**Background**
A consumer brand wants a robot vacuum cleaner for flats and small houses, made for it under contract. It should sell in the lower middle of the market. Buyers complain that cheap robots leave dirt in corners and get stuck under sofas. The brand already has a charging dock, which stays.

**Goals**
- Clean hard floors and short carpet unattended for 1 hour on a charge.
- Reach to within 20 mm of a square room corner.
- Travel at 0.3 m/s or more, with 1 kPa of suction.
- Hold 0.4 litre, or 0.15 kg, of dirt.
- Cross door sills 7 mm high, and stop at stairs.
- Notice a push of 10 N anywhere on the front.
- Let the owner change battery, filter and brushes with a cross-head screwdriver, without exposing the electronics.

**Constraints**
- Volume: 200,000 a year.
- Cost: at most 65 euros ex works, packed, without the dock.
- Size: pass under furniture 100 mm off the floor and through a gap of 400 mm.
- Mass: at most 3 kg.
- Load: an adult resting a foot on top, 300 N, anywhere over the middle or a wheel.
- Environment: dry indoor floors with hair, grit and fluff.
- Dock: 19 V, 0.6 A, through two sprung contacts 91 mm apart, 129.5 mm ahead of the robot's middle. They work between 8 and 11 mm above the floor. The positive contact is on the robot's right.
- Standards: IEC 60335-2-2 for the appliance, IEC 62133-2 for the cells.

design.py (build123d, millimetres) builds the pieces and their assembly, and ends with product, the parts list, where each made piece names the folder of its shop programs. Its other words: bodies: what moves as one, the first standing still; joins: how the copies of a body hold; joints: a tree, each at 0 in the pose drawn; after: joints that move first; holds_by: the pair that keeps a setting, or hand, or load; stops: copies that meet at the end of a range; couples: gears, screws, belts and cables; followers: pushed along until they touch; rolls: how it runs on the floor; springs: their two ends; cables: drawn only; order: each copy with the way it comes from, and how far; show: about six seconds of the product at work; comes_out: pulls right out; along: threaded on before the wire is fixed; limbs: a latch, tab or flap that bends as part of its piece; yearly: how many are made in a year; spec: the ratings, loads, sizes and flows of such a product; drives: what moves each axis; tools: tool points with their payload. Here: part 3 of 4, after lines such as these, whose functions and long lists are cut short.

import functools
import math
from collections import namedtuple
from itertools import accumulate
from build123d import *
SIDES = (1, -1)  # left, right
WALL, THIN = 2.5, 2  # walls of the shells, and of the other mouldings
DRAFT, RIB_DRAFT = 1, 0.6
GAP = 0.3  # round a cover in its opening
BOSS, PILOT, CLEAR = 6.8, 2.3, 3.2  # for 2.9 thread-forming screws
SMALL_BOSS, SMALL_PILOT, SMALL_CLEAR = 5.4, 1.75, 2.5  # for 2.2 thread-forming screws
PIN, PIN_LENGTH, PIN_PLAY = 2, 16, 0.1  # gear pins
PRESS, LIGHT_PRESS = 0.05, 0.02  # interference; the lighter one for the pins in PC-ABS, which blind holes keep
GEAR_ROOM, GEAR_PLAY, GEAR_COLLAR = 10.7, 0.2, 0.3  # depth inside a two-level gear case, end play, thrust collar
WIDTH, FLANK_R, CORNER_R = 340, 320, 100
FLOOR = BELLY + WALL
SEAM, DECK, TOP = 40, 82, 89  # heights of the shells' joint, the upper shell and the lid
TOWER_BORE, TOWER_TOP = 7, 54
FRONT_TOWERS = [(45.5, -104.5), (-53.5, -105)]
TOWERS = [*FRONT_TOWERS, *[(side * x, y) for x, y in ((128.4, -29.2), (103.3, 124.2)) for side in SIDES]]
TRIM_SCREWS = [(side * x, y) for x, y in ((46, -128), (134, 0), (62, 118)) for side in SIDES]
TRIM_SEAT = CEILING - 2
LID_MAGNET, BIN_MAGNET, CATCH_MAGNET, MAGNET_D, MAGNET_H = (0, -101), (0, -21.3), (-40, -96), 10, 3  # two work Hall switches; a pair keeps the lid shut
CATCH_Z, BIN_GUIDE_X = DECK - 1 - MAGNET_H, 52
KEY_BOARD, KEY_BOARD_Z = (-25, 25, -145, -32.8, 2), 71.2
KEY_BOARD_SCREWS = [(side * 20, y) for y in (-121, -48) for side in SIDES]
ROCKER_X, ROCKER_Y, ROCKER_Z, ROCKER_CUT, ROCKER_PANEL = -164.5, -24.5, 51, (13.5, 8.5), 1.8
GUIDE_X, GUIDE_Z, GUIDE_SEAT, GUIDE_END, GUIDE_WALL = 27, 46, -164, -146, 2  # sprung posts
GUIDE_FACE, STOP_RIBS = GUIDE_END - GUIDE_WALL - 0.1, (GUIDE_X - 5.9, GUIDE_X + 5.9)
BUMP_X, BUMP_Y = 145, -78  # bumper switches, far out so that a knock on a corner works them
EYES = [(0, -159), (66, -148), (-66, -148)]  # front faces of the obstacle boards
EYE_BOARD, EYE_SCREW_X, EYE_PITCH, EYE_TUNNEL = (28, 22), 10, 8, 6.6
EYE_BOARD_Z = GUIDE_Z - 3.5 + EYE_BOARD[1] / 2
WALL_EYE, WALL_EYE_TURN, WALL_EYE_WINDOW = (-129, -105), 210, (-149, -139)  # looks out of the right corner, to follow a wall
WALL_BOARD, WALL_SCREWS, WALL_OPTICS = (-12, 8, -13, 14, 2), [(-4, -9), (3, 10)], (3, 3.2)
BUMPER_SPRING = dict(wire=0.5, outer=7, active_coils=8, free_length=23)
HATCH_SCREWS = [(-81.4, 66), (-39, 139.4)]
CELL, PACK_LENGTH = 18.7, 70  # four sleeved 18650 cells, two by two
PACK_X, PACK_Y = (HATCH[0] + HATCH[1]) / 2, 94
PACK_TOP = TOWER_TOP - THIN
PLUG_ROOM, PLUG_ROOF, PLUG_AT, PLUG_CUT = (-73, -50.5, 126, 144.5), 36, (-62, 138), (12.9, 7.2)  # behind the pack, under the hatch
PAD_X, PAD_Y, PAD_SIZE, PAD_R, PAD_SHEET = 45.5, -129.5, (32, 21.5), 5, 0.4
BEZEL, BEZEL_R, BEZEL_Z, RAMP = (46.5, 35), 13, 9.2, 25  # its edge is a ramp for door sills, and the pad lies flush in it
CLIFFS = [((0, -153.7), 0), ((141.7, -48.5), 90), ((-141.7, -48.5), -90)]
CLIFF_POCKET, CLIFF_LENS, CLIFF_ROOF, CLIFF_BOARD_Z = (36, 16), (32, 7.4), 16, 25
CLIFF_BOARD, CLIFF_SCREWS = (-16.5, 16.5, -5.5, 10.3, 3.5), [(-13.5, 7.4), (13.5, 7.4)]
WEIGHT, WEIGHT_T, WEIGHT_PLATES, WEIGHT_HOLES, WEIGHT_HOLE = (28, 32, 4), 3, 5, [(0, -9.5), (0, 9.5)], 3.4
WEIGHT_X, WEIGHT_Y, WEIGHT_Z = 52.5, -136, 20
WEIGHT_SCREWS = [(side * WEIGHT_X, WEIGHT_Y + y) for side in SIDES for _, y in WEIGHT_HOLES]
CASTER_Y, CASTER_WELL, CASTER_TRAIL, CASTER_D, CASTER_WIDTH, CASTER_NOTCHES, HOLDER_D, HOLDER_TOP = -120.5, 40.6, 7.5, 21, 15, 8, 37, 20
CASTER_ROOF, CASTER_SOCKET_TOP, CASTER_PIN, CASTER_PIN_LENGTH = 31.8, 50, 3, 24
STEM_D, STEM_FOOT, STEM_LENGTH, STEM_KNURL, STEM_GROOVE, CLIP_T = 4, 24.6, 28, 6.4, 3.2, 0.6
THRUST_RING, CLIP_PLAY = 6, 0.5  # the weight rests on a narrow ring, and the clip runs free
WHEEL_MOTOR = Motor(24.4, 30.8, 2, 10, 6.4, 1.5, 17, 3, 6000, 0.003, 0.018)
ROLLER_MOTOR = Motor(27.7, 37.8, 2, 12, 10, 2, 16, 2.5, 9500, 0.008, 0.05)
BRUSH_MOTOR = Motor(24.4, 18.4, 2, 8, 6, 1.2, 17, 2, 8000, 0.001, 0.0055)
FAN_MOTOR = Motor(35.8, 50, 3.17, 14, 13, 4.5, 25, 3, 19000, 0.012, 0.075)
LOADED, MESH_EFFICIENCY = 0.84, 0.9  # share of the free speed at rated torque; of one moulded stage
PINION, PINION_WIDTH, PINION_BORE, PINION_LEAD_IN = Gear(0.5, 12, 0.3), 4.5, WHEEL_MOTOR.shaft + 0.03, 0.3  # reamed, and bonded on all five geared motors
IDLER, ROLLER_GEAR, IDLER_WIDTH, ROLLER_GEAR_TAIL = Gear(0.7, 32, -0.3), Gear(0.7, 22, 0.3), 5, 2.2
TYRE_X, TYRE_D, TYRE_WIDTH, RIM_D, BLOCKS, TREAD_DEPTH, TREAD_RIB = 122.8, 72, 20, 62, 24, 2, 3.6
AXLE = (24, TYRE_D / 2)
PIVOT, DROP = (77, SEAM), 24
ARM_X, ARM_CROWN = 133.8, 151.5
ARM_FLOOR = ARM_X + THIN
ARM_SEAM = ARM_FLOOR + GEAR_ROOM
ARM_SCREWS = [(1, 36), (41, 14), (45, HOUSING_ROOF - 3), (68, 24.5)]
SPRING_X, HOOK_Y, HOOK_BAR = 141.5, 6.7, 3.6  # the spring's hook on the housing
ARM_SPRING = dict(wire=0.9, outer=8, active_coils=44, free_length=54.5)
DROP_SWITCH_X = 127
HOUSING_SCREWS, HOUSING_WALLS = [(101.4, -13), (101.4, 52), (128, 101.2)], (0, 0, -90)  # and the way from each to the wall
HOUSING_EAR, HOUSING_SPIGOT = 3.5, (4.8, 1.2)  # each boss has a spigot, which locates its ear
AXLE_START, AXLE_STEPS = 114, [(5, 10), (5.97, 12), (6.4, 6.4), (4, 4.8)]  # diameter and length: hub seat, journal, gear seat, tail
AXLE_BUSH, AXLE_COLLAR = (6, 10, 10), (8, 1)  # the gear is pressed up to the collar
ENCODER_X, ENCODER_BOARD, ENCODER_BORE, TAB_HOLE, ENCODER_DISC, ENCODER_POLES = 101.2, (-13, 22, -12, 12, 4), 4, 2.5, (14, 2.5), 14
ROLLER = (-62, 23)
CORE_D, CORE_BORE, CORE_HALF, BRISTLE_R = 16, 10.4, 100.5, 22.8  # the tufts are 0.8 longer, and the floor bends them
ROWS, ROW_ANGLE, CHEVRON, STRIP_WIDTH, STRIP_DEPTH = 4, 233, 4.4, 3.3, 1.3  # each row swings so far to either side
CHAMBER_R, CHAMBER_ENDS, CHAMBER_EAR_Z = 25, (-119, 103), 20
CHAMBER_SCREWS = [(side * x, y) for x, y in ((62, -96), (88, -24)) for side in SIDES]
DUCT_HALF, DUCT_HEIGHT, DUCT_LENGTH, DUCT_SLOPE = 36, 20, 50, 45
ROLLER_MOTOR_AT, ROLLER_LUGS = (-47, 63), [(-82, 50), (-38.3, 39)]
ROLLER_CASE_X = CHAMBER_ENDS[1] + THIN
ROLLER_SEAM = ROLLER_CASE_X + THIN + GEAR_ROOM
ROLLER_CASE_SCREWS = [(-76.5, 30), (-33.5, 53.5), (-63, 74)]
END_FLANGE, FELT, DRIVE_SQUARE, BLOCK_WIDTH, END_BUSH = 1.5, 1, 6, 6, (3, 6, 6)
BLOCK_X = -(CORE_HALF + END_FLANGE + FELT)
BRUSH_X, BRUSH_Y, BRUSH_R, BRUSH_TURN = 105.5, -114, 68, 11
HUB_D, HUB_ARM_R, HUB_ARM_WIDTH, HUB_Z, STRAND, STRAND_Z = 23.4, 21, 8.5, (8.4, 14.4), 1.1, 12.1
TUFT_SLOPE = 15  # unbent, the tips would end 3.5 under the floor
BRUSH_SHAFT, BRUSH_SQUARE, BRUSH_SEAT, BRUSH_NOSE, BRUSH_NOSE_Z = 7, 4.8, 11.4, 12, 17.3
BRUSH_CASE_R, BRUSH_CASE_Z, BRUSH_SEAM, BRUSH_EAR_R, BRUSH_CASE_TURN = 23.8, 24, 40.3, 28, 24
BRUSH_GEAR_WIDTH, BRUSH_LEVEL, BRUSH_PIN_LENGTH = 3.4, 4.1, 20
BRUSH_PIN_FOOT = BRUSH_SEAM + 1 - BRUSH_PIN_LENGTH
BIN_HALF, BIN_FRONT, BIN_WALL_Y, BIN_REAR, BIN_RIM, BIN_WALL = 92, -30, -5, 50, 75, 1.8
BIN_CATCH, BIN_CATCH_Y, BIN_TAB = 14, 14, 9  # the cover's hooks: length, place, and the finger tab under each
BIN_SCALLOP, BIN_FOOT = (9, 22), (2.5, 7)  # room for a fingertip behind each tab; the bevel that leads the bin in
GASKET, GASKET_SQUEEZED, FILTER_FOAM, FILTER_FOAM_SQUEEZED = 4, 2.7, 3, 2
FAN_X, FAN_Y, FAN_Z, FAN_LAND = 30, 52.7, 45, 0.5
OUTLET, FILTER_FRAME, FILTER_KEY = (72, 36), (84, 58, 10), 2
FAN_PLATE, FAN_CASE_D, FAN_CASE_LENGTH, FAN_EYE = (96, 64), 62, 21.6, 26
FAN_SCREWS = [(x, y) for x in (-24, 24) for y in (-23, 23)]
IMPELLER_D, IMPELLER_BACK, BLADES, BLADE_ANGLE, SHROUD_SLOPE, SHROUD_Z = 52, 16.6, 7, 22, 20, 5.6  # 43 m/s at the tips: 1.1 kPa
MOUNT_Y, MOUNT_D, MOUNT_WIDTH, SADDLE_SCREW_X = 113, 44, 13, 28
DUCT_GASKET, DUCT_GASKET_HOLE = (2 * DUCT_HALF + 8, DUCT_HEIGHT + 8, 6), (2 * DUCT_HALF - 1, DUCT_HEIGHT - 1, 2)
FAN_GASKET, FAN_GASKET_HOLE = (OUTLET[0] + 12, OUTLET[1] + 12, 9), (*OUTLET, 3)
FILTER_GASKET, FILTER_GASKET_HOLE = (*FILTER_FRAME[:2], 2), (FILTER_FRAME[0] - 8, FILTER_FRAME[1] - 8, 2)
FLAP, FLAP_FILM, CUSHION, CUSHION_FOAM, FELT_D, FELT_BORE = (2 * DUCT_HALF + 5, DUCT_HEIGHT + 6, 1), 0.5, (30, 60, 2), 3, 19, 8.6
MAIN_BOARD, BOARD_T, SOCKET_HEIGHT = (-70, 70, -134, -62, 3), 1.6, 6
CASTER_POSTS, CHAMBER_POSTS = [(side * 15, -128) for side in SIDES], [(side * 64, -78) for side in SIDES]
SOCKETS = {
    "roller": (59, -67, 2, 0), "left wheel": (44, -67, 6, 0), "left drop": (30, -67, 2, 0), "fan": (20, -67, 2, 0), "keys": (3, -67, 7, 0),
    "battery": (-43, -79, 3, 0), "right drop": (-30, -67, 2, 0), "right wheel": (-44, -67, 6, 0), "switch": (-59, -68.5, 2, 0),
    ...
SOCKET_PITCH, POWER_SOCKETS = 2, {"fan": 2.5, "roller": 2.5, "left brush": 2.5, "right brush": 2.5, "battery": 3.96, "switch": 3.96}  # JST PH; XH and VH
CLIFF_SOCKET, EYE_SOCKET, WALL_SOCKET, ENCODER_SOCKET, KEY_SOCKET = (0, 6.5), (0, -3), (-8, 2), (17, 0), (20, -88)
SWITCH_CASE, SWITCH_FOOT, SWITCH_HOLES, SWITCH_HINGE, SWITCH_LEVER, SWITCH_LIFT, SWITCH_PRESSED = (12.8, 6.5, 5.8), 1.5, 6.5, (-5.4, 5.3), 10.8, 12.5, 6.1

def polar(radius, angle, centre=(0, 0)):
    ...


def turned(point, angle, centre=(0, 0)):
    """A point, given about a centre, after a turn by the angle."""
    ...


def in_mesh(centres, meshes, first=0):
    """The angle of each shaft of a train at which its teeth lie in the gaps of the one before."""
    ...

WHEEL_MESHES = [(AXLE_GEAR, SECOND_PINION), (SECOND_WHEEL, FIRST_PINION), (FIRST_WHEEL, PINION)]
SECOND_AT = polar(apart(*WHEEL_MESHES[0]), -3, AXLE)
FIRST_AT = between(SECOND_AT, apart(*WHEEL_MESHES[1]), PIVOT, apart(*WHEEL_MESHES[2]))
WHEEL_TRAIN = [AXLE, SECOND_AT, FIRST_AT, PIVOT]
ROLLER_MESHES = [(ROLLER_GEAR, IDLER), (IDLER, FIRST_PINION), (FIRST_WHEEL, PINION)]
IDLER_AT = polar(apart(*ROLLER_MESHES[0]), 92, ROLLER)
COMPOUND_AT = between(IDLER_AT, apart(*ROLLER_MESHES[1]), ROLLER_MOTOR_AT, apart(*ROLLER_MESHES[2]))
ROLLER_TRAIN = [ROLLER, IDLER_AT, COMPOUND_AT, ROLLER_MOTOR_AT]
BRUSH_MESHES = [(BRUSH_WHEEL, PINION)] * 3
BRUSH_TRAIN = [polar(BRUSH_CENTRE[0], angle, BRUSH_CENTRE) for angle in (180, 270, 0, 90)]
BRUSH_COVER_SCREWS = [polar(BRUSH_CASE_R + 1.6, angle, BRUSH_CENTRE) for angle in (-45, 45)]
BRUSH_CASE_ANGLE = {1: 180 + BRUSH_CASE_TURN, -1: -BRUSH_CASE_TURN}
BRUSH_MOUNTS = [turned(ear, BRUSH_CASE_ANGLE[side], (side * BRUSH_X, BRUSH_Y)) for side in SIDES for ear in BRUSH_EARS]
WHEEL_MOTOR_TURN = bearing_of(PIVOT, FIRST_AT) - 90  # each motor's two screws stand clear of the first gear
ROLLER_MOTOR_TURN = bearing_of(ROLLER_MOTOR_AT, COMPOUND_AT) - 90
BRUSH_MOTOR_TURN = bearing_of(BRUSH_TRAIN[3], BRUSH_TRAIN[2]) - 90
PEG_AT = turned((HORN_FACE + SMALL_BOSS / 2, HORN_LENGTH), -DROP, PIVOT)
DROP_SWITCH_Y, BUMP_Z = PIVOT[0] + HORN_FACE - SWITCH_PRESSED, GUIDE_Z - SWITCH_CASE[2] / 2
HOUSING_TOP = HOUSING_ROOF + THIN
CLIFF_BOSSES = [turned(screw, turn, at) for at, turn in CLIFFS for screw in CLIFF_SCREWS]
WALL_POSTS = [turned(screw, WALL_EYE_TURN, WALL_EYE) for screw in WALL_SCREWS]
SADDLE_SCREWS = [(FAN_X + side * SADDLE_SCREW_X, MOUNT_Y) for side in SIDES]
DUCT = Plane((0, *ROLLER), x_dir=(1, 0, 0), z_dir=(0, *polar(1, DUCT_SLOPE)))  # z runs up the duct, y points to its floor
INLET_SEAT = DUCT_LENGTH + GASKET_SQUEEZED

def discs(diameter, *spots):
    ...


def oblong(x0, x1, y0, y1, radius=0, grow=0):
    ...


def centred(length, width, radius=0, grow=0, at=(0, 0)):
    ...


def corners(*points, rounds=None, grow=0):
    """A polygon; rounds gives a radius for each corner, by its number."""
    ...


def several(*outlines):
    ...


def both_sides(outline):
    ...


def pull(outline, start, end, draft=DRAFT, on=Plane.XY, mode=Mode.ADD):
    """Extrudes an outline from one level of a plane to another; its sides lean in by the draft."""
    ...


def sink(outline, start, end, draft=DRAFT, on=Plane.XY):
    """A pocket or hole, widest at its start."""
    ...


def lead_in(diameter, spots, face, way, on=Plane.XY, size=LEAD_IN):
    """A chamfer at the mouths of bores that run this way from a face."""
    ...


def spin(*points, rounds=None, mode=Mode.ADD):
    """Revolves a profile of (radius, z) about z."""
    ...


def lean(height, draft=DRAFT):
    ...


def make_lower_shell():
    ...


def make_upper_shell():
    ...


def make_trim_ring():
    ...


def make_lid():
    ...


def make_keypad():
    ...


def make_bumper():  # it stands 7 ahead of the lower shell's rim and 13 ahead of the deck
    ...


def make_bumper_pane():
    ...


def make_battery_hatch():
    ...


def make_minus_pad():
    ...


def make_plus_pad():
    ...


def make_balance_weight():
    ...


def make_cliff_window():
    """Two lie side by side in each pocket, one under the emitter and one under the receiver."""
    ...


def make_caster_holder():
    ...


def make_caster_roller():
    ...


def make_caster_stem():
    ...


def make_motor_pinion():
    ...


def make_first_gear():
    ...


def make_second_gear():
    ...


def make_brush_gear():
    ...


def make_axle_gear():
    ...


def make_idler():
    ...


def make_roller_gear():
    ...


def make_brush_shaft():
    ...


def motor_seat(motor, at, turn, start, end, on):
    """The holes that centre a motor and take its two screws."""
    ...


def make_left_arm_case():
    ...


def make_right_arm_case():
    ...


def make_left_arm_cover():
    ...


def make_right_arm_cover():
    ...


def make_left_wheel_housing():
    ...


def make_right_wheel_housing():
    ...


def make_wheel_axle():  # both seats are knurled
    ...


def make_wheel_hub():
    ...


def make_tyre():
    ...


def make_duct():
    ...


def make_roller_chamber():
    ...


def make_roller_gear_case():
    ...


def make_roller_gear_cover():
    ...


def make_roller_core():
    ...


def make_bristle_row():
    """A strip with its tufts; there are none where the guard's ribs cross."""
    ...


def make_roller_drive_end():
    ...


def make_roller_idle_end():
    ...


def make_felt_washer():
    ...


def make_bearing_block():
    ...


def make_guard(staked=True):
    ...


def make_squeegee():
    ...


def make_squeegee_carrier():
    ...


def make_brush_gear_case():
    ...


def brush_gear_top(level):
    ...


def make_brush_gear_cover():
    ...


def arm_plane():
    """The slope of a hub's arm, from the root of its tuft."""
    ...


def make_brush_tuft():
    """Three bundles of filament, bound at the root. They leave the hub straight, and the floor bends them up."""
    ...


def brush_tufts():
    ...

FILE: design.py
def make_brush_hub():
    (low, high), r = HUB_Z, HUB_D / 2
    end = (HUB_ARM_R - r) / math.cos(math.radians(TUFT_SLOPE))
    arm = oblong(-3, end, -HUB_ARM_WIDTH / 2, HUB_ARM_WIDTH / 2)
    collar = BRUSH_NOSE_Z - GEAR_PLAY
    with BuildPart() as hub:
        spin((0, low), (r - 0.4, low), (r, STRAND_Z), (r - 0.2, high), (5.4, high), (5.3, collar), (0, collar), rounds={1: 2.8})
        for angle in (0, 120, 240):
            slope = Plane(Rot(Z=angle) * arm_plane().location)
            for face in (-1.3, 1.5):
                pull(arm, 0, face, TUFT_SLOPE + 1, slope)
            sink(Rot(Z=angle) * oblong(HUB_ARM_R - 1.2, HUB_ARM_R + 1, -2.6, 2.6), low - 1, high, 0)  # the tuft comes out between two horns
        sink(centred(BRUSH_SQUARE + 0.05, BRUSH_SQUARE + 0.05), collar, BRUSH_SEAT, RIB_DRAFT)
        sink(discs(8.8), low, BRUSH_SEAT - 1.2)
        sink(discs(SMALL_CLEAR), low, BRUSH_SEAT, 0)
        add(brush_tufts(), mode=Mode.SUBTRACT)
    return hub.part


# Bin and filter


def bin_body(depth):
    """The bin at this depth under its skin; its front leans out over the duct."""
    with BuildPart() as body:
        pull(oblong(-BIN_HALF, BIN_HALF, BIN_FRONT, BIN_REAR, 5, -depth), BIN_RIM, FLOOR + depth)
        wall = BIN_WALL_Y + depth
        slope = sum(ROLLER) + (INLET_SEAT + depth) * math.sqrt(2)  # y + z on the sloping wall
        bevel, height = BIN_FOOT
        foot = [(wall + 0.3 + bevel, 0), (wall + 0.3 + bevel, FLOOR + depth), (wall + 0.2, FLOOR + height + depth / 2)]
        under = corners(*foot, (wall - 0.2, slope - wall + 0.2), (BIN_FRONT - 2, slope - BIN_FRONT + 2), (BIN_FRONT - 2, 0))
        sink(under, -WIDTH, WIDTH, 0, Plane.YZ)
        deep, wide = BIN_SCALLOP
        sink(both_sides(centred(2 * deep + 2, wide, 4, depth, (BIN_HALF, BIN_CATCH_Y))), FLOOR, BIN_RIM - BIN_CATCH + depth)
    return body.part


def bin_inlet():
    """The opening in the sloping wall, seen from above."""
    near, far = (DUCT.from_local_coords((0, v, INLET_SEAT)).Y for v in (1.5, DUCT_HEIGHT))
    return oblong(-DUCT_HALF, DUCT_HALF, near, far, 2)


def bin_outlet():
    with BuildPart() as outlet:
        pull(centred(*OUTLET, 3, at=(FAN_X, FAN_Z)), -BIN_REAR - 1, -BIN_REAR + 4, DRAFT, Plane.XZ)
    return outlet.part


def make_bin():
    length, _, depth = FILTER_FRAME
    back = BIN_REAR - BIN_WALL - lean(BIN_RIM - FLOOR)
    depth += FILTER_FOAM_SQUEEZED
    with BuildPart() as rails:  # the filter slides down between them
        pull(several(*[centred(6, 1.9, at=(FAN_X + side * (length / 2 - 0.8), back - depth - 1.1)) for side in SIDES]), FLOOR + 1, 54, RIB_DRAFT)
        near, far, step, front = length / 2 + 0.2, length / 2 + FILTER_KEY + 0.3, back - FILTER_FOAM_SQUEEZED - 2.9, back - depth - 1.9
        rail = corners((near, front), (near + 1.9, front), (near + 1.9, step - 1.9), (far + 1.9, step - 1.9), (far + 1.9, back + 1.4), (far, back + 1.4), (far, step), (near, step))
        pull(Pos(X=FAN_X) * both_sides(rail), FLOOR + 1, 54, RIB_DRAFT)  # they take the frame's keys only on the outlet's side
    with BuildPart() as tub:
        add(bin_body(0))
        pull(both_sides(oblong(BIN_HALF - 1.5, BIN_HALF + 1, BIN_CATCH_Y - 8, BIN_CATCH_Y + 8)), BIN_RIM, BIN_RIM - BIN_CATCH, RIB_DRAFT)  # catches for the cover
        heel = back + BIN_WALL
        sink(corners((heel - 1.5, FLOOR), (heel + 0.5, FLOOR), (heel + 0.5, FLOOR + 2.6)), -WIDTH, WIDTH, 0, Plane.YZ)  # leads it past the fan's gasket
        add(bin_body(BIN_WALL), mode=Mode.SUBTRACT)
        add(rails.part)
        sink(bin_inlet(), FAN_Z - 3, BIN_RIM - 8, 0)
        add(bin_outlet(), mode=Mode.SUBTRACT)
    return tub.part


def make_bin_cover():
    top, rim = BIN_RIM + THIN, (-BIN_HALF, BIN_HALF, BIN_FRONT, BIN_REAR)
    grips = [(FAN_X - 22, FAN_X + 18, y, y + 18) for y in (-12, 14)]  # in line with the drag of the fan's gasket
    edge, catch = BIN_HALF + 1.1, BIN_RIM - BIN_CATCH
    with BuildPart() as hooks:
        barb = [(edge, catch), (edge - 0.95, catch), (edge - 0.95, catch - 0.5), (edge + 0.1, catch - 2.6)]
        hook = corners((edge + 0.3, BIN_RIM), *barb, (edge + 0.2, catch - BIN_TAB), (edge + 1.5, catch - BIN_TAB), (edge + 1.8, BIN_RIM))
        pull(both_sides(hook), -BIN_REAR, 0, 0, Plane.XZ)
        pull(centred(WIDTH, 11.6, at=(0, BIN_CATCH_Y)), BIN_RIM, catch - BIN_TAB, RIB_DRAFT, mode=Mode.INTERSECT)
    with BuildPart() as cover:
        pull(oblong(*rim, 5), BIN_RIM, top, 0)
        pull(oblong(*rim, 5, -BIN_WALL - 0.05), BIN_RIM, BIN_RIM - 2.5, 2)  # sealing lip
        sink(oblong(*rim, 5, -BIN_WALL - 1.3), BIN_RIM - 2.5, BIN_RIM, 0)
        pull(several(*[oblong(*grip, 6, 1.7) for grip in grips]), BIN_RIM, BIN_RIM - 12, 3)  # two finger wells, the handle between them
        sink(several(*[oblong(*grip, 6) for grip in grips]), top, BIN_RIM - 10.2, 3)
        pull(both_sides(oblong(BIN_HALF - 1, edge + 1.8, BIN_CATCH_Y - 9, BIN_CATCH_Y + 9)), BIN_RIM, top, 0)
        sink(both_sides(oblong(BIN_HALF + 0.1, edge + 0.3, BIN_CATCH_Y - 6, BIN_CATCH_Y + 6)), BIN_RIM, top, 0)
        add(hooks.part)
        pull(discs(MAGNET_D + 3.2, BIN_MAGNET), BIN_RIM, BIN_RIM - MAGNET_H - 1.4)  # the magnet lies level with its Hall switch
        sink(discs(MAGNET_D + 0.3, BIN_MAGNET), top, BIN_RIM - MAGNET_H)
    return cover.part


def make_filter_frame():
    length, height, depth = FILTER_FRAME
    with BuildPart() as frame:
        pull(centred(length, height, 2), 0, depth)
        pull(centred(length + 2 * FILTER_KEY, height - 6), 0, THIN)  # keys: back to front, they land on the rails
        sink(centred(length, height, 2, -1.8), 0, depth - 1.5)
        with BuildSketch() as grid:
            with GridLocations(12.6, 12.6, 6, 4):
                Rectangle(10.8, 10.8)
        sink(grid.sketch, depth - 1.5, depth, 0)
        rise = lambda y: (y, depth + 0.1 + lean(y + height / 2, DRAFT + RIB_DRAFT))
        for side in SIDES:  # wedges that press it on its gasket between the bin's rails
            pull(corners((2 - height / 2, depth), (height / 2 - 2, depth), rise(height / 2 - 2), rise(2 - height / 2)), side * (length / 2 - 1.9), side * (length / 2 - 0.4), 0, Plane.YZ)
    return frame.part


def make_filter():
    length, height, depth = FILTER_FRAME
    half, folds = length / 2 - 2, 64
    zigzag = [(-half + k * 2 * half / folds, 0.3 + (depth - 3.2) * (k % 2)) for k in range(folds + 1)]
    with BuildPart() as pleats:
        pull(corners(*zigzag, *[(x, z + 1.4) for x, z in zigzag[::-1]]), 2 - height / 2, height / 2 - 2, 0, Plane.XZ)
    return pleats.part


def make_sheet(outline, thickness, hole=None):
    with BuildPart() as sheet:
        pull(outline, 0, thickness, 0)
        if hole:
            sink(hole, 0, thickness, 0)
    return sheet.part


def make_duct_gasket():
    return make_sheet(centred(*DUCT_GASKET), GASKET, centred(*DUCT_GASKET_HOLE))


def make_fan_gasket():
    return make_sheet(centred(*FAN_GASKET), GASKET, centred(*FAN_GASKET_HOLE))


def make_filter_gasket():
    return make_sheet(centred(*FILTER_GASKET), FILTER_FOAM, centred(*FILTER_GASKET_HOLE))


def make_inlet_flap():
    return make_sheet(centred(*FLAP), FLAP_FILM)


def make_battery_cushion():
    return make_sheet(centred(*CUSHION), CUSHION_FOAM)


# Fan


def make_fan_inlet():
    with BuildPart() as case:
        pull(centred(*FAN_PLATE, 2), 0, THIN, 0)
        land = Plane.XY.offset(-FAN_LAND).rotated((DRAFT, 0, 0))  # for the gasket; it leans as the bin's wall does
        pull(centred(*FAN_GASKET) - centred(*FAN_GASKET_HOLE), 0, 1.5, 0, land)
        pull(discs(FAN_CASE_D), THIN, FAN_CASE_LENGTH, RIB_DRAFT)
        pull(discs(SMALL_BOSS, *FAN_SCREWS), THIN, FAN_CASE_LENGTH, RIB_DRAFT)
        sink(discs(FAN_CASE_D - 3.8), FAN_CASE_LENGTH, THIN, RIB_DRAFT)
        sink(discs(FAN_EYE + 2.4), 0, THIN, 30)
        pull(several(*[centred(FAN_EYE + 6, 1.4, at=(0, y)) for y in (-7, 0, 7)]), 0, THIN, 0)  # finger guard
        sink(discs(SMALL_PILOT, *FAN_SCREWS), FAN_CASE_LENGTH, FAN_CASE_LENGTH - 16, RIB_DRAFT)
    return case.part


def make_fan_outlet():
    face, collar = FAN_CASE_LENGTH + THIN, FAN_MOTOR.can / 2 + 2.2
    with BuildSketch() as windows:
        Circle(FAN_CASE_D / 2 - 3.2)
        Circle(collar + 0.4, mode=Mode.SUBTRACT)
        for angle in range(0, 180, 45):
            Rectangle(FAN_CASE_D, 3, rotation=angle, mode=Mode.SUBTRACT)
    with BuildPart() as case:
        pull(discs(FAN_CASE_D), FAN_CASE_LENGTH, face, 0)
        pull(discs(SMALL_BOSS + 0.6, *FAN_SCREWS), FAN_CASE_LENGTH, face, 0)
        pull(discs(FAN_CASE_D - 4.1), FAN_CASE_LENGTH, FAN_CASE_LENGTH - 1.5, 3)  # spigot
        sink(discs(FAN_CASE_D - 6.4), FAN_CASE_LENGTH - 1.5, FAN_CASE_LENGTH, 0)
        sink(windows.sketch, face, FAN_CASE_LENGTH, 2)
        pull(discs(2 * collar), face, face + 12, RIB_DRAFT)
        pull(several(*[Rot(Z=angle) * oblong(collar - 1, FAN_CASE_D / 2 - 1.5, -0.7, 0.7) for angle in range(0, 360, 45)]), face, face + 9, RIB_DRAFT)  # guide vanes
        sink(discs(FAN_MOTOR.can + 0.6), face + 12, face, RIB_DRAFT)
        motor_seat(FAN_MOTOR, (0, 0), 0, FAN_CASE_LENGTH, face, Plane.XY)
        sink(discs(SMALL_CLEAR, *FAN_SCREWS), FAN_CASE_LENGTH, face, 0)
    return case.part


def shroud_line():
    """The shroud's inner face, from the eye to the rim."""
    eye, rim = FAN_EYE / 2, IMPELLER_D / 2
    return (eye, SHROUD_Z), (rim, SHROUD_Z + lean(rim - eye, SHROUD_SLOPE))


def make_impeller():
    (eye, low), (rim, high) = shroud_line()
    back, nose = IMPELLER_BACK, FAN_CASE_LENGTH + THIN - FAN_MOTOR.shaft_length
    spiral = lambda r: math.degrees(math.log(r / eye) / math.tan(math.radians(BLADE_ANGLE)))
    with BuildSketch() as blade:
        with BuildLine():
            radii = (eye + 0.2, 18, rim - 1.6)
            inner, outer = (ThreePointArc(*[polar(r + t, spiral(r)) for r in radii]) for t in (0, 1.4))
            Line(inner @ 0, outer @ 0)
            Line(inner @ 1, outer @ 1)
        make_face()
    with BuildPart() as impeller:
        pull(several(*[Rot(Z=k * 360 / BLADES) * blade.sketch for k in range(BLADES)]), back, low, RIB_DRAFT)
        spin((eye, low), (rim, high), (rim, low - 1), (eye, low - 1), mode=Mode.SUBTRACT)
        spin((0, nose - 1.4), (2.2, nose - 1.4), (3, nose), (3.8, back - 1.5), (6, back), (rim, back), (rim, back + 1.6), (0, back + 1.6))
        sink(discs(FAN_MOTOR.shaft - PRESS), nose, back + 1.6, 0)  # the shaft's end stops on the floor of the bore
        lead_in(FAN_MOTOR.shaft - PRESS, [], back + 1.6, -1)
    return impeller.part


def make_impeller_shroud():
    (eye, low), (rim, high) = shroud_line()
    with BuildPart() as shroud:
        spin((eye, low), (rim, high), (rim, high - 1.3), (eye + 1.3, low - 0.8), (eye + 1.2, THIN + 0.7), (eye, THIN + 0.7))
    return shroud.part


def make_fan_mount():
    bore, r, half = FAN_MOTOR.can / 2 - 0.5, MOUNT_D / 2, MOUNT_WIDTH / 2
    with BuildPart() as ring:
        spin((bore, -half), (r - 0.6, -half), (r, -half + 0.6), (r, half - 0.6), (r - 0.6, half), (bore, half))
    return ring.part


def make_fan_saddle():
    r, half = MOUNT_D / 2 - 0.3, MOUNT_WIDTH / 2 - 1
    with BuildPart() as saddle:
        pull(discs(2 * (r + WALL)), -half, half, 0, Plane.XZ)
        pull(oblong(-MOUNT_D, MOUNT_D, -half, half), 0, MOUNT_D, RIB_DRAFT, mode=Mode.INTERSECT)
        pull(centred(2 * SADDLE_SCREW_X + 8, 2 * half, 2), 0, WALL, 0)
        sink(discs(2 * r), -MOUNT_WIDTH, MOUNT_WIDTH, 0, Plane.XZ)
        sink(discs(CLEAR, (-SADDLE_SCREW_X, 0), (SADDLE_SCREW_X, 0)), 0, WALL, 0)
    return saddle.part


# Boards


def make_main_board():
    return make_sheet(oblong(*MAIN_BOARD), BOARD_T, several(discs(SMALL_CLEAR, *CASTER_POSTS, *CHAMBER_POSTS), discs(CLEAR, *FRONT_TOWERS)))


def make_key_board():
    return make_sheet(oblong(*KEY_BOARD), BOARD_T, discs(SMALL_CLEAR, *KEY_BOARD_SCREWS))


def make_cliff_board():
    return make_sheet(oblong(*CLIFF_BOARD), BOARD_T, discs(SMALL_CLEAR, *CLIFF_SCREWS))


def eye_screws():
    return [(side * EYE_SCREW_X, GUIDE_Z - EYE_BOARD_Z) for side in SIDES]


def make_obstacle_board():
    return make_sheet(centred(*EYE_BOARD, 1), BOARD_T, discs(SMALL_CLEAR, *eye_screws()))


def make_wall_board():
    return make_sheet(oblong(*WALL_BOARD), BOARD_T, discs(SMALL_CLEAR, *WALL_SCREWS))


def motor_tabs(motor):
    return [(side * motor.can * 0.33, 0) for side in SIDES]


def make_encoder_board():
    return make_sheet(oblong(*ENCODER_BOARD), BOARD_T, several(discs(ENCODER_BORE), discs(TAB_HOLE, *motor_tabs(WHEEL_MOTOR))))


# Bought parts


def make_motor(motor):
    """A brushed can motor: its front on z = 0, the shaft toward +z."""
    cap = 5.5 if motor.length > 25 else 3
    with BuildPart() as can:
        pull(discs(motor.can), 0, cap - motor.length, 0)
        fillet(can.edges().group_by(Axis.Z)[-1], 0.9)
        pull(discs(motor.can - 1), cap - motor.length, -motor.length, 0)
        pull(discs(motor.boss), -motor.length - 1.8, motor.boss_height, 0)
        pull(several(*[centred(0.4, 2.4, at=tab) for tab in motor_tabs(motor)]), -motor.length, -motor.length - 5, 0)
        sink(discs(motor.shaft + 0.04), -motor.length - 1.8, motor.boss_height, 0)
        sink(discs(motor.thread, (-motor.screw_pitch / 2, 0), (motor.screw_pitch / 2, 0)), 0, -4, 0)
    return can.part


def make_motor_shaft(motor, tail=1.5):
    with BuildPart() as shaft:
        pull(discs(motor.shaft), -motor.length - tail, motor.shaft_length, 0)
        chamfer(shaft.edges().filter_by(GeomType.CIRCLE), 0.2)
    return shaft.part


def make_tube(outer, bore, length):
    return make_sheet(discs(outer), length, discs(bore))


def make_bush(bore, outer, length):
    with BuildPart() as bush:
        add(make_tube(outer, bore, length))
        chamfer(bush.edges().filter_by(GeomType.CIRCLE), 0.3)
    return bush.part


def make_spring(spring, length):
    return make_tube(spring["outer"], spring["outer"] - 2 * spring["wire"], length)


def make_pin(diameter, length):
    with BuildPart() as pin:
        pull(discs(diameter), 0, length, 0)
        chamfer(pin.edges().filter_by(GeomType.CIRCLE), 0.1 * diameter)
    return pin.part


def make_screw(diameter, length, head, height, tapping=True, flange=0):
    """A pan-head screw with a cross recess."""
    r = diameter / 2
    point = [(0.2 * r, -length), (r, 0.8 * diameter - length)] if tapping else [(0.76 * r, -length), (r, 0.12 * diameter - length)]
    with BuildPart() as screw:
        spin((0, -length), *point, (r, 0), (head / 2, 0), (head / 2, 0.55 * height), (0.31 * head, height), (0, height))
        if flange:
            pull(discs(flange), 0, 0.7, 0)
        for size in ((0.5 * head, 0.12 * head), (0.12 * head, 0.5 * head)):
            sink(centred(*size), height, 0.5 * height, 0)
    return screw.part


def make_e_clip():
    with BuildPart() as clip:
        add(make_tube(7, STEM_GROOVE, CLIP_T))
        sink(corners((-1.35, 0), (1.35, 0), (1.35, 1.6), (1.5, 4), (-1.5, 4), (-1.35, 1.6)), 0, CLIP_T, 0)
    return clip.part

def make_battery_pack():
    with BuildPart() as pack:
        pull(centred(2 * CELL, 2 * CELL, CELL / 2 - 0.5), -PACK_LENGTH / 2, PACK_LENGTH / 2, 0, Plane.XZ)
    return pack.part


def make_battery_socket():
    """Its flange lies on the panel, at z = 0; the mouth looks down."""
    length, width = (size - 0.2 for size in PLUG_CUT)
    with BuildPart() as socket:
        pull(centred(length, width), -7, 10, 0)
        pull(centred(length + 4, width + 1.4), 0, 1.2, 0)
        pull(both_sides(corners((length / 2, -THIN - 0.05), (length / 2 + 0.6, -THIN - 0.05), (length / 2, -6))), -1.9, 1.9, 0, Plane.XZ)  # snap wedges
        sink(plug_outline(0.1), -7, 1, 0)
        sink(oblong(-1.7, 1.7, 0, width), -4.5, -2.2, 0)  # for the plug's latch
    return socket.part


def plug_outline(grow=0):
    """One corner is cut off, as a key."""
    return corners((-4.8, -2.1), (3.6, -2.1), (4.8, -0.9), (4.8, 2.1), (-4.8, 2.1), grow=grow)


def make_battery_plug():
    with BuildPart() as plug:
        pull(plug_outline(), -13, 1, 0)
        pull(corners((2.1, -4.45), (2.7, -4.45), (2.1, -2.4)), -1.5, 1.5, 0, Plane.YZ)  # latch
    return plug.part


def make_switch_case():
    length, height, thick = SWITCH_CASE
    top = height - SWITCH_FOOT
    with BuildPart() as case:
        pull(oblong(-length / 2, length / 2, -SWITCH_FOOT, top), 0, thick, 0)
        chamfer(case.edges().filter_by(Axis.Z), 0.4)
        sink(discs(2, (-SWITCH_HOLES / 2, 0), (SWITCH_HOLES / 2, 0)), 0, thick, 0)
        sink(centred(2.5, 2.8, at=(-1.5, top - 1.4)), thick / 2 - 0.85, thick / 2 + 0.85, 0)  # the plunger's guide
        sink(discs(1.3, SWITCH_HINGE), thick / 2 - 1.7, thick / 2 + 1.7, 0)
        pull(several(*[oblong(x - 0.25, x + 0.25, -SWITCH_FOOT - 3.5, -SWITCH_FOOT) for x in (-5.08, 0, 5.08)]), thick / 2 - 0.6, thick / 2 + 0.6, 0)  # terminals
    return case.part


def make_switch_lever():
    middle = SWITCH_CASE[2] / 2
    with BuildPart() as lever:
        pull(discs(1.2, SWITCH_HINGE), middle - 1.6, middle + 1.6, 0)
        pull(Location(SWITCH_HINGE, SWITCH_LIFT) * oblong(0, SWITCH_LEVER, -0.15, 0.15), middle - 1.6, middle + 1.6, 0)
        pull(discs(1.6, (-1.5, middle)), -4, -6.07, 0, Plane.XZ)  # the plunger
    return lever.part


def make_rocker_housing():
    length, width = ROCKER_CUT
    end = length / 2 - 0.2
    with BuildPart() as housing:
        pull(centred(15, 10.5, 1), 0, 1.5, 0)
        pull(centred(length - GAP, width - GAP), 0, -10.5, 0)
        pull(both_sides(corners((end, -0.8), (end + 0.75, -2.4), (end, -6.8))), -1.9, 1.9, 0, Plane.XZ)  # snap wedges
        sink(centred(length - 2.3, width - 1.7), 1.5, -4, 0)
        sink(discs(1.3, (0, 0.75)), 0.4 - width / 2, width / 2 - 0.4, 0, Plane.XZ)
        pull(several(centred(0.8, 2.8), centred(0.8, 2.8, at=(5, 0))), -10.5, -16.5, 0)  # tabs
    return housing.part


def make_rocker():
    length, width = ROCKER_CUT
    r = length / 2 - 1.3
    with BuildSketch() as profile:
        Circle(r)
        Polygon((0, 1.05), (-r, 2.1), (-r, -2), (r, -2), (r, 2.1), align=None, mode=Mode.INTERSECT)
    with BuildPart() as rocker:
        pull(Location((0, 0.75), 11) * profile.sketch, 1 - width / 2, width / 2 - 1, 0, Plane.XZ)
        pull(discs(1.2, (0, 0.75)), 0.45 - width / 2, width / 2 - 0.45, 0, Plane.XZ)
    return rocker.part


# Places


def across(side, x, at, angle=0, way=1):
    """A piece whose axis lies across the robot, at (y, z); it points outward, or inward with way -1."""
    return Location(Plane((side * x, *at), x_dir=(0, *polar(1, angle)), z_dir=(side * way, 0, 0)))


def upright(at, z, angle=0, way=1):
    return Location(Plane((*at, z), x_dir=(*polar(1, angle), 0), z_dir=(0, 0, way)))


def lengthwise(x, y, z, way=1):
    return Location(Plane((x, y, z), x_dir=(way * -1, 0, 0), z_dir=(0, way, 0)))


def on_brush(side, at):
    """A point of a side brush's gear case, in the robot's plan."""
    return turned(at, BRUSH_CASE_ANGLE[side], (side * BRUSH_X, BRUSH_Y))


def brush_motor_place(side):
    return upright(on_brush(side, BRUSH_TRAIN[3]), BRUSH_SEAM + THIN, BRUSH_CASE_ANGLE[side] + BRUSH_MOTOR_TURN, -1)


def motor_screws(motor, at, turn):
    return [polar(side * motor.screw_pitch / 2, turn, at) for side in SIDES]


def spring_ends(side):
    """The suspension spring's loops lie round the hook on the housing and the peg on the horn."""
    eye, wire = ARM_SPRING["outer"] / 2 - ARM_SPRING["wire"], ARM_SPRING["wire"] / 2
    front = HOOK_Y + math.sqrt(eye**2 - (HOOK_BAR / 2) ** 2) - eye - wire
    return Vector(side * SPRING_X, front, PEG_AT[1]), Vector(side * SPRING_X, PEG_AT[0] + SMALL_BOSS / 2 + wire, PEG_AT[1])


ARM_SPRING_LENGTH = round(math.dist(*map(tuple, spring_ends(1))), 1)
BUMPER_SPRING_LENGTH = GUIDE_FACE - GUIDE_SEAT
WHEEL_ANGLES, ROLLER_ANGLES = in_mesh(WHEEL_TRAIN, WHEEL_MESHES), in_mesh(ROLLER_TRAIN, ROLLER_MESHES)
BRUSH_ANGLES = {side: in_mesh([on_brush(side, at) for at in BRUSH_TRAIN], BRUSH_MESHES, side * BRUSH_TURN - 90) for side in SIDES}
FAN_FACE = FAN_Y + FAN_CASE_LENGTH + THIN
FAN_EARS = [(FAN_X + x, FAN_Z + z) for x, z in FAN_SCREWS]
SWITCH_PLACES = [*[upright((side * DROP_SWITCH_X, DROP_SWITCH_Y), HOUSING_TOP) for side in SIDES],
                 *[upright((side * BUMP_X, BUMP_Y), BUMP_Z, 180) for side in SIDES]]
ROLLER_MOTOR_PLACE, FAN_MOTOR_PLACE = across(1, ROLLER_CASE_X, ROLLER_MOTOR_AT, ROLLER_MOTOR_TURN), lengthwise(FAN_X, FAN_FACE, FAN_Z, -1)
ROCKER_PLACE = across(-1, -ROCKER_X, (ROCKER_Y, ROCKER_Z), 180)
FILTER_PLACE = Location((FAN_X, BIN_REAR - BIN_WALL - lean(BIN_RIM - FLOOR - BIN_WALL), FLOOR + BIN_WALL + 0.1), (90 - DRAFT, 0, 0)) * Pos(0, FILTER_FRAME[1] / 2, FILTER_FOAM_SQUEEZED)

if __name__ == "__main__":
    long_screw, screw = make_screw(2.9, 13, 5.5, 2.4), make_screw(2.9, 9.5, 5.5, 2.4)
    case_screw, small_screw = make_screw(2.2, 9.5, 4.2, 1.8), make_screw(2.2, 6.5, 4.2, 1.8)
    weight, weight_screw, brush_pin = make_balance_weight(), make_screw(2.9, 22, 5.5, 2.4), make_pin(PIN, BRUSH_PIN_LENGTH)
    washer_screw = make_screw(2.2, 6.5, 4.2, 1.8, flange=8)
    m3, m2_5, m2 = make_screw(3, 5, 5.6, 2.4, False), make_screw(2.5, 5, 5, 2.1, False), make_screw(2, 4, 4, 1.6, False)
    pin, pinion, first_gear, second_gear, axle_gear = make_pin(PIN, PIN_LENGTH), make_motor_pinion(), make_first_gear(), make_second_gear(), make_axle_gear()
    wheel_motor, wheel_shaft, brush_motor, brush_shaft = make_motor(WHEEL_MOTOR), make_motor_shaft(WHEEL_MOTOR, 8), make_motor(BRUSH_MOTOR), make_motor_shaft(BRUSH_MOTOR)
    axle, bush, wheel_hub, tyre = make_wheel_axle(), make_bush(*AXLE_BUSH), make_wheel_hub(), make_tyre()
    encoder_board, encoder_disc = make_encoder_board(), make_tube(ENCODER_DISC[0], WHEEL_MOTOR.shaft - PRESS, ENCODER_DISC[1])
    arm_spring, bumper_spring = make_spring(ARM_SPRING, ARM_SPRING_LENGTH), make_spring(BUMPER_SPRING, BUMPER_SPRING_LENGTH)
    switch_case, switch_lever, magnet = make_switch_case(), make_switch_lever(), make_sheet(discs(MAGNET_D), MAGNET_H)
    cliff_window, cliff_board, obstacle_board = make_cliff_window(), make_cliff_board(), make_obstacle_board()
    brush_case, brush_cover, brush_gear, brush_output = make_brush_gear_case(), make_brush_gear_cover(), make_brush_gear(), make_brush_shaft()
    brush_hub, tuft, bristle_row, felt = make_brush_hub(), make_brush_tuft(), make_bristle_row(), make_felt_washer()
    roller_floor, brush_top = ROLLER_CASE_X + THIN, BRUSH_SEAM + THIN

    assembly = Compound(children=[
        Location() * make_lower_shell(),  # Lower shell-1
        Location() * make_upper_shell(),  # Upper shell-1
        *[upright(at, TOWER_TOP - WALL, 0, -1) * long_screw for at in TOWERS],  # Shell screw
        Location() * make_trim_ring(),  # Trim ring-1
        *[upright(at, TRIM_SEAT, 0, -1) * case_screw for at in TRIM_SCREWS],  # Trim screw
        Location() * make_lid(),  # Lid-1
        upright(LID_MAGNET, TOP - WALL - MAGNET_H) * magnet,  # Magnet-1
        upright(BIN_MAGNET, BIN_RIM - MAGNET_H) * magnet,  # Magnet-2
        upright(CATCH_MAGNET, TOP - WALL - MAGNET_H) * magnet,  # Magnet-3
        upright(CATCH_MAGNET, CATCH_Z) * magnet,  # Magnet-4
        Location() * make_keypad(),  # Keypad-1
        Pos(Z=KEY_BOARD_Z) * make_key_board(),  # Key board-1
        *[upright(at, KEY_BOARD_Z, 0, -1) * small_screw for at in KEY_BOARD_SCREWS],  # Key board screw
        ROCKER_PLACE * make_rocker_housing(),  # Main switch-1
        ROCKER_PLACE * make_rocker(),  # Main switch rocker-1
        Pos(Z=TOWER_TOP) * make_main_board(),  # Main board-1
        *[upright(at, TOWER_TOP + BOARD_T) * small_screw for at in CASTER_POSTS + CHAMBER_POSTS],  # Main board screw
        Location() * make_bumper(),  # Bumper-1
        Location() * make_bumper_pane(),  # Bumper pane-1
        *[lengthwise(side * GUIDE_X, GUIDE_SEAT, GUIDE_Z) * bumper_spring for side in SIDES],  # Bumper spring
        *[lengthwise(side * GUIDE_X, GUIDE_END, GUIDE_Z) * washer_screw for side in SIDES],  # Bumper screw
        *[lengthwise(x, y + BOARD_T, EYE_BOARD_Z, -1) * obstacle_board for x, y in EYES],  # Obstacle board
        *[lengthwise(x + side * EYE_SCREW_X, y + BOARD_T, GUIDE_Z) * small_screw for x, y in EYES for side in SIDES],  # Obstacle board screw
        upright(WALL_EYE, TOWER_TOP, WALL_EYE_TURN) * make_wall_board(),  # Wall board-1
        *[upright(at, TOWER_TOP + BOARD_T) * small_screw for at in WALL_POSTS],  # Wall board screw
        *[place * switch_case for place in SWITCH_PLACES],  # Microswitch
        *[place * switch_lever for place in SWITCH_PLACES],  # Microswitch lever
        Pos(PACK_X, PACK_Y, PACK_TOP - CELL) * make_battery_pack(),  # Battery pack-1
        upright(PLUG_AT, PLUG_ROOF + THIN) * make_battery_socket(),  # Battery socket-1
        upright(PLUG_AT, PLUG_ROOF + THIN) * make_battery_plug(),  # Battery plug-1
        Location() * make_battery_hatch(),  # Battery hatch-1
        Pos(PACK_X, PACK_Y, FLOOR) * make_battery_cushion(),  # Battery cushion-1
        *[upright(at, FLOOR + 0.4, 0, -1) * screw for at in HATCH_SCREWS],  # Hatch screw
        Pos(PAD_X, PAD_Y, BEZEL_Z) * make_minus_pad(),  # Minus pad-1
        Pos(-PAD_X, PAD_Y, BEZEL_Z) * make_plus_pad(),  # Plus pad-1
        *[Pos(side * WEIGHT_X, WEIGHT_Y, WEIGHT_Z + k * WEIGHT_T) * weight for side in SIDES for k in range(WEIGHT_PLATES)],  # Balance weight
        *[upright(at, WEIGHT_Z + WEIGHT_PLATES * WEIGHT_T) * weight_screw for at in WEIGHT_SCREWS],  # Weight screw
        *[upright(at, 0, turn + half) * cliff_window for at, turn in CLIFFS for half in (0, 180)],  # Cliff window
        *[upright(at, CLIFF_BOARD_Z, turn) * cliff_board for at, turn in CLIFFS],  # Cliff board
        *[upright(at, CLIFF_BOARD_Z + BOARD_T) * small_screw for at in CLIFF_BOSSES],  # Cliff board screw
        Pos(0, CASTER_Y) * make_caster_holder(),  # Caster holder-1
        Pos(0, CASTER_Y, STEM_FOOT) * make_caster_stem(),  # Caster stem-1
        Pos(0, CASTER_Y, CASTER_SOCKET_TOP + CLIP_PLAY + 0.05) * make_e_clip(),  # Caster clip-1
        across(1, 0, (CASTER_Y + CASTER_TRAIL, CASTER_D / 2)) * make_caster_roller(),  # Caster roller-1
        across(1, -CASTER_PIN_LENGTH / 2, (CASTER_Y + CASTER_TRAIL, CASTER_D / 2)) * make_pin(CASTER_PIN, CASTER_PIN_LENGTH),  # Caster axle-1
        Location() * make_left_wheel_housing(),  # Left wheel housing-1
        Location() * make_right_wheel_housing(),  # Right wheel housing-1
        *[upright((side * x, y), SEAM + HOUSING_EAR) * screw for side in SIDES for x, y in HOUSING_SCREWS],  # Housing screw
        Location() * make_left_arm_case(),  # Left arm case-1
        Location() * make_right_arm_case(),  # Right arm case-1
        Location() * make_left_arm_cover(),  # Left arm cover-1
        Location() * make_right_arm_cover(),  # Right arm cover-1
        *[across(side, ARM_SEAM + THIN, at) * case_screw for side in SIDES for at in ARM_SCREWS],  # Arm screw
        *[across(side, ARM_X, at) * pin for side in SIDES for at in (SECOND_AT, FIRST_AT)],  # Arm pin
        *[across(side, ARM_FLOOR, AXLE, 0, -1) * bush for side in SIDES],  # Axle bush
        *[across(side, ARM_X, PIVOT, WHEEL_MOTOR_TURN) * wheel_motor for side in SIDES],  # Wheel motor
        *[across(side, ARM_X, PIVOT) * wheel_shaft for side in SIDES],  # Wheel motor shaft
        *[across(side, ARM_FLOOR, at) * m3 for side in SIDES for at in motor_screws(WHEEL_MOTOR, PIVOT, WHEEL_MOTOR_TURN)],  # Wheel motor screw
        *[across(side, ENCODER_X, PIVOT, WHEEL_MOTOR_TURN, -1) * encoder_board for side in SIDES],  # Encoder board
        *[across(side, ENCODER_X - BOARD_T - 1.8, PIVOT, 0, -1) * encoder_disc for side in SIDES],  # Encoder magnet
        *[across(side, ARM_FLOOR + GEAR_COLLAR, PIVOT, WHEEL_ANGLES[3]) * pinion for side in SIDES],  # Motor pinion
        *[across(side, ARM_FLOOR + GEAR_PLAY, FIRST_AT, WHEEL_ANGLES[2]) * first_gear for side in SIDES],  # First gear
        *[across(side, ARM_SEAM - GEAR_PLAY, SECOND_AT, WHEEL_ANGLES[1], -1) * second_gear for side in SIDES],  # Second gear
        *[across(side, ARM_FLOOR + GEAR_PLAY, AXLE, WHEEL_ANGLES[0]) * axle_gear for side in SIDES],  # Axle gear
        *[across(side, AXLE_START, AXLE) * axle for side in SIDES],  # Wheel axle
        *[across(side, TYRE_X, AXLE) * wheel_hub for side in SIDES],  # Wheel hub
        *[across(side, TYRE_X, AXLE) * tyre for side in SIDES],  # Tyre
        *[lengthwise(*spring_ends(side)[0]) * Rot(Z=90) * arm_spring for side in SIDES],  # Arm spring
        Location() * make_roller_chamber(),  # Roller chamber-1
        Location(DUCT) * make_duct(),  # Duct-1
        *[upright(at, CHAMBER_EAR_Z + WALL) * screw for at in CHAMBER_SCREWS],  # Chamber screw
        Location() * make_roller_gear_case(),  # Roller gear case-1
        Location() * make_roller_gear_cover(),  # Roller gear cover-1
        *[across(1, roller_floor, at) * case_screw for at in ROLLER_LUGS],  # Roller case screw
        *[across(1, ROLLER_SEAM + THIN, at) * case_screw for at in ROLLER_CASE_SCREWS],  # Roller cover screw
        *[across(1, ROLLER_CASE_X, at) * pin for at in (IDLER_AT, COMPOUND_AT)],  # Roller pin
        ROLLER_MOTOR_PLACE * make_motor(ROLLER_MOTOR),  # Roller motor-1
        across(1, ROLLER_CASE_X, ROLLER_MOTOR_AT) * make_motor_shaft(ROLLER_MOTOR),  # Roller motor shaft-1
        *[across(1, roller_floor, at) * m2_5 for at in motor_screws(ROLLER_MOTOR, ROLLER_MOTOR_AT, ROLLER_MOTOR_TURN)],  # Roller motor screw
        across(1, roller_floor + GEAR_PLAY, COMPOUND_AT, ROLLER_ANGLES[2]) * first_gear,  # First gear-3
        across(1, ROLLER_SEAM - GEAR_PLAY - IDLER_WIDTH, IDLER_AT, ROLLER_ANGLES[1]) * make_idler(),  # Idler-1
        across(1, ROLLER_CASE_X, ROLLER) * make_roller_gear(),  # Roller gear-1
        across(1, 0, ROLLER, ROW_ANGLE) * make_roller_core(),  # Roller core-1
        *[across(1, 0, ROLLER, ROW_ANGLE + row * 360 / ROWS) * bristle_row for row in range(ROWS)],  # Bristle row
        across(1, CORE_HALF, ROLLER) * make_roller_drive_end(),  # Roller drive end-1
        across(-1, CORE_HALF, ROLLER) * make_roller_idle_end(),  # Roller idle end-1
        across(-1, CORE_HALF - 6.5, ROLLER) * make_pin(END_BUSH[0], 14),  # Roller journal-1
        *[across(side, CORE_HALF + END_FLANGE, ROLLER) * felt for side in SIDES],  # Felt washer
        Location() * make_bearing_block(),  # Bearing block-1
        across(-1, -BLOCK_X + 0.2, ROLLER) * make_bush(*END_BUSH),  # Roller bush-1
        Location() * make_guard(),  # Guard-1
        Location() * make_squeegee(),  # Squeegee-1
        Location() * make_squeegee_carrier(),  # Squeegee carrier-1
        *[upright(on_brush(side, (0, 0)), 0, BRUSH_CASE_ANGLE[side]) * brush_case for side in SIDES],  # Brush gear case
        *[upright(on_brush(side, (0, 0)), 0, BRUSH_CASE_ANGLE[side]) * brush_cover for side in SIDES],  # Brush gear cover
        *[upright(at, BRUSH_CASE_Z + 2 * THIN) * screw for at in BRUSH_MOUNTS],  # Brush case screw
        *[upright(on_brush(side, at), brush_top) * case_screw for side in SIDES for at in BRUSH_COVER_SCREWS],  # Brush cover screw
        *[upright(on_brush(side, at), BRUSH_PIN_FOOT) * brush_pin for side in SIDES for at in BRUSH_TRAIN[1:3]],  # Brush pin
        *[brush_motor_place(side) * brush_motor for side in SIDES],  # Brush motor
        *[brush_motor_place(side) * brush_shaft for side in SIDES],  # Brush motor shaft
        *[upright(on_brush(side, at), BRUSH_SEAM, 0, -1) * m2 for side in SIDES for at in motor_screws(BRUSH_MOTOR, BRUSH_TRAIN[3], BRUSH_MOTOR_TURN)],  # Brush motor screw
        *[upright(on_brush(side, BRUSH_TRAIN[3]), brush_top - BRUSH_MOTOR.shaft_length + PINION_WIDTH, BRUSH_ANGLES[side][3], -1) * pinion for side in SIDES],  # Motor pinion
        across(1, roller_floor + GEAR_COLLAR, ROLLER_MOTOR_AT, ROLLER_ANGLES[3]) * pinion,  # Motor pinion-5
        *[upright(on_brush(side, BRUSH_TRAIN[k]), brush_gear_top(k), BRUSH_ANGLES[side][k], -1) * brush_gear for side in SIDES for k in (1, 2)],  # Brush gear
        *[upright(on_brush(side, (0, 0)), 0, BRUSH_ANGLES[side][0]) * brush_output for side in SIDES],  # Brush shaft
        *[upright(on_brush(side, (0, 0)), 0, BRUSH_ANGLES[side][0]) * brush_hub for side in SIDES],  # Brush hub
        *[upright(on_brush(side, (0, 0)), 0, BRUSH_ANGLES[side][0] + arm) * tuft for side in SIDES for arm in (0, 120, 240)],  # Brush tuft
        *[upright(on_brush(side, (0, 0)), BRUSH_SEAT - 1.2, 0, -1) * washer_screw for side in SIDES],  # Brush screw
        Location() * make_bin(),  # Bin-1
        Location() * make_bin_cover(),  # Bin cover-1
        FILTER_PLACE * make_filter_frame(),  # Filter frame-1
        FILTER_PLACE * make_filter(),  # Filter-1
        FILTER_PLACE * Pos(Z=-FILTER_FOAM) * make_filter_gasket(),  # Filter gasket-1
        Location(DUCT) * Pos(0, DUCT_HEIGHT / 2, INLET_SEAT - GASKET) * make_duct_gasket(),  # Duct gasket-1
        Location(DUCT) * Pos(0, DUCT_HEIGHT / 2 - 2.2, INLET_SEAT + BIN_WALL) * make_inlet_flap(),  # Inlet flap-1
        lengthwise(FAN_X, FAN_Y - FAN_LAND, FAN_Z) * Rot(X=DRAFT) * Pos(Z=-GASKET) * make_fan_gasket(),  # Fan gasket-1
        lengthwise(FAN_X, FAN_Y, FAN_Z) * make_fan_inlet(),  # Fan inlet-1
        lengthwise(FAN_X, FAN_Y, FAN_Z) * make_fan_outlet(),  # Fan outlet-1
        *[lengthwise(x, FAN_FACE, z) * case_screw for x, z in FAN_EARS],  # Fan case screw
        lengthwise(FAN_X, FAN_Y, FAN_Z) * make_impeller(),  # Impeller-1
        lengthwise(FAN_X, FAN_Y, FAN_Z) * make_impeller_shroud(),  # Impeller shroud-1
        FAN_MOTOR_PLACE * make_motor(FAN_MOTOR),  # Fan motor-1
        FAN_MOTOR_PLACE * make_motor_shaft(FAN_MOTOR),  # Fan motor shaft-1
        *[lengthwise(x, FAN_FACE - THIN, z, -1) * m3 for x, z in motor_screws(FAN_MOTOR, (FAN_X, FAN_Z), 0)],  # Fan motor screw
        lengthwise(FAN_X, MOUNT_Y, FAN_Z) * make_fan_mount(),  # Fan mount-1
        Pos(FAN_X, MOUNT_Y, FAN_Z) * make_fan_saddle(),  # Fan saddle-1
        *[upright(at, FAN_Z + WALL) * screw for at in SADDLE_SCREWS],  # Saddle screw
    ])


# The product

UP, DOWN, AHEAD, BEHIND, LEFT, RIGHT = [0, 0, 1], [0, 0, -1], [0, -1, 0], [0, 1, 0], [1, 0, 0], [-1, 0, 0]
HANDS = [(1, 1, "left"), (2, -1, "right")]  # copy number, side, name
CORE_COLOURS = ("red", "black", "yellow", "blue", "white", "green", "orange")
GREY, BLACK, WHITE, NATURAL = "#343537 plastic", "#232323 plastic", "#e8e8e6 plastic", "#f1eee2 plastic"


def copies(name, last, first=1):
    return [f"{name}-{n}" for n in range(first, last + 1)]


def share(name, n, each):
    """The copies that belong to side n, when each side has so many."""
    return copies(name, n * each, (n - 1) * each + 1)


def made(material, finish, *names, **more):
    return {name: {"folder": name.lower().replace(" ", "_"), "material": material, "finish": finish, **more} for name in names}


def bought(what, *names, **more):
    return {name: {"bought": what, **more} for name in names}


def bought_motor(name, what, motor, grams):
    holes = [{"male": False, "d": motor.thread, "pitch": {2: 0.4, 2.5: 0.45, 3: 0.5}[motor.thread], "from": [x, 0, 0], "to": [x, 0, -4]} for x, _ in motor_screws(motor, (0, 0), 0)]
    return {**bought(what, name, material="steel", finish="zinc steel", grams=grams, threads=holes), **bought(what, f"{name} shaft", material="steel", finish="steel", grams=round(grams / 50, 1))}


def hinge(name, on, at, axis, **more):
    return {"name": name, "type": "hinge", "on": on, "moves": name, "at": list(at), "axis": axis, **more}


def train(joints, gears, meshes):
    """The couples of a gear train, from its output to its motor."""
    return [{"follows": joints[k + 1], "drive": joints[k], "ratio": -a.teeth / b.teeth, "between": [gears[k + 1], gears[k]]} for k, (a, b) in enumerate(meshes)]


def drive(joint, motor_name, n, motor, meshes=()):
    ratio = math.prod(a.teeth / b.teeth for a, b in meshes)
    gain = ratio * MESH_EFFICIENCY ** len(meshes)
    return {"joint": joint, "by": [f"{motor_name}-{n}", f"{motor_name} shaft-{n}"], "rated": round(motor.rated * gain, 3), "peak": round(motor.stall * gain, 3), "speed": round(6 * LOADED * motor.rpm / ratio)}


def put(names, way=None, travel=30, **more):
    return {"put": [names] if isinstance(names, str) else names, **({"from": way, "travel": travel} if way else {}), **more}


def group(name, *steps):
    return {"group": name, "steps": list(steps)}


def pin_row(centre, way, count, pitch=SOCKET_PITCH):
    return [Vector(centre) + Vector(way) * pitch * (k - (count - 1) / 2) for k in range(count)]


def bundle(diameter, body, starts, leaving, route, ends, arriving, first=0):
    """The cores of a lead, from one row of terminals to another; between these they run side by side."""
    line = [sum(starts, Vector()) / len(starts), *map(Vector, route), sum(ends, Vector()) / len(ends)]
    ways = [((b - a).normalized() + (c - b).normalized()).normalized() for a, b, c in zip(line, line[1:], line[2:])]
    spread = diameter / 2 / math.sin(math.pi / len(starts)) if starts[1:] else 0
    sections, side = [], starts[0] - starts[-1] if starts[1:] else Vector(LEFT)
    for point, way in zip(route, ways):
        side = side - way * side.dot(way)
        sections.append(Plane(point, x_dir=side, z_dir=way))
    cores = []
    for k, (start, end) in enumerate(zip(starts, ends)):
        points = [start, *[section.from_local_coords(polar(spread, k * 360 / len(starts))) for section in sections], end]
        through = [["frame" if n else body, [round(v, 1) for v in p], [round(v, 2) for v in way]] for n, (p, way) in enumerate(zip(points, (leaving, *ways, arriving)))]
        cores.append({"d": diameter, "finish": f"{CORE_COLOURS[first + k]} plastic", "through": through})
    return cores


def lead(socket, diameter, body, starts, leaving, route, first=0):
    """A lead from a part's terminals to their pins on the main board, pin 1 to pin 1."""
    x, y, pins, turn = SOCKETS[socket]
    ends = pin_row((x, y, TOWER_TOP + BOARD_T + SOCKET_HEIGHT), polar(1, turn), pins, POWER_SOCKETS.get(socket, SOCKET_PITCH))[first:]
    return bundle(diameter, body, starts, leaving, route, ends, DOWN, first)


def battery_pins(height):
    return pin_row((*PLUG_AT, PLUG_ROOF + THIN + height), LEFT, 3, 3)


def tab_tips(motor, place):
    return [(place * Pos(x, y, -motor.length - 5)).position for x, y in motor_tabs(motor)]


def switch_terminals(place):
    return [(place * Pos(x, -SWITCH_FOOT - 3.5, SWITCH_CASE[2] / 2)).position for x in (-5.08, 0)]


def cliff_pins(n):
    at, turn = CLIFFS[n]
    return pin_row((*turned(CLIFF_SOCKET, turn, at), CLIFF_BOARD_Z + BOARD_T + SOCKET_HEIGHT), polar(1, turn), 4)


def eye_pins(n):
    return pin_row((EYES[n][0], EYES[n][1] + BOARD_T + SOCKET_HEIGHT, EYE_BOARD_Z + EYE_SOCKET[1]), RIGHT, 5)
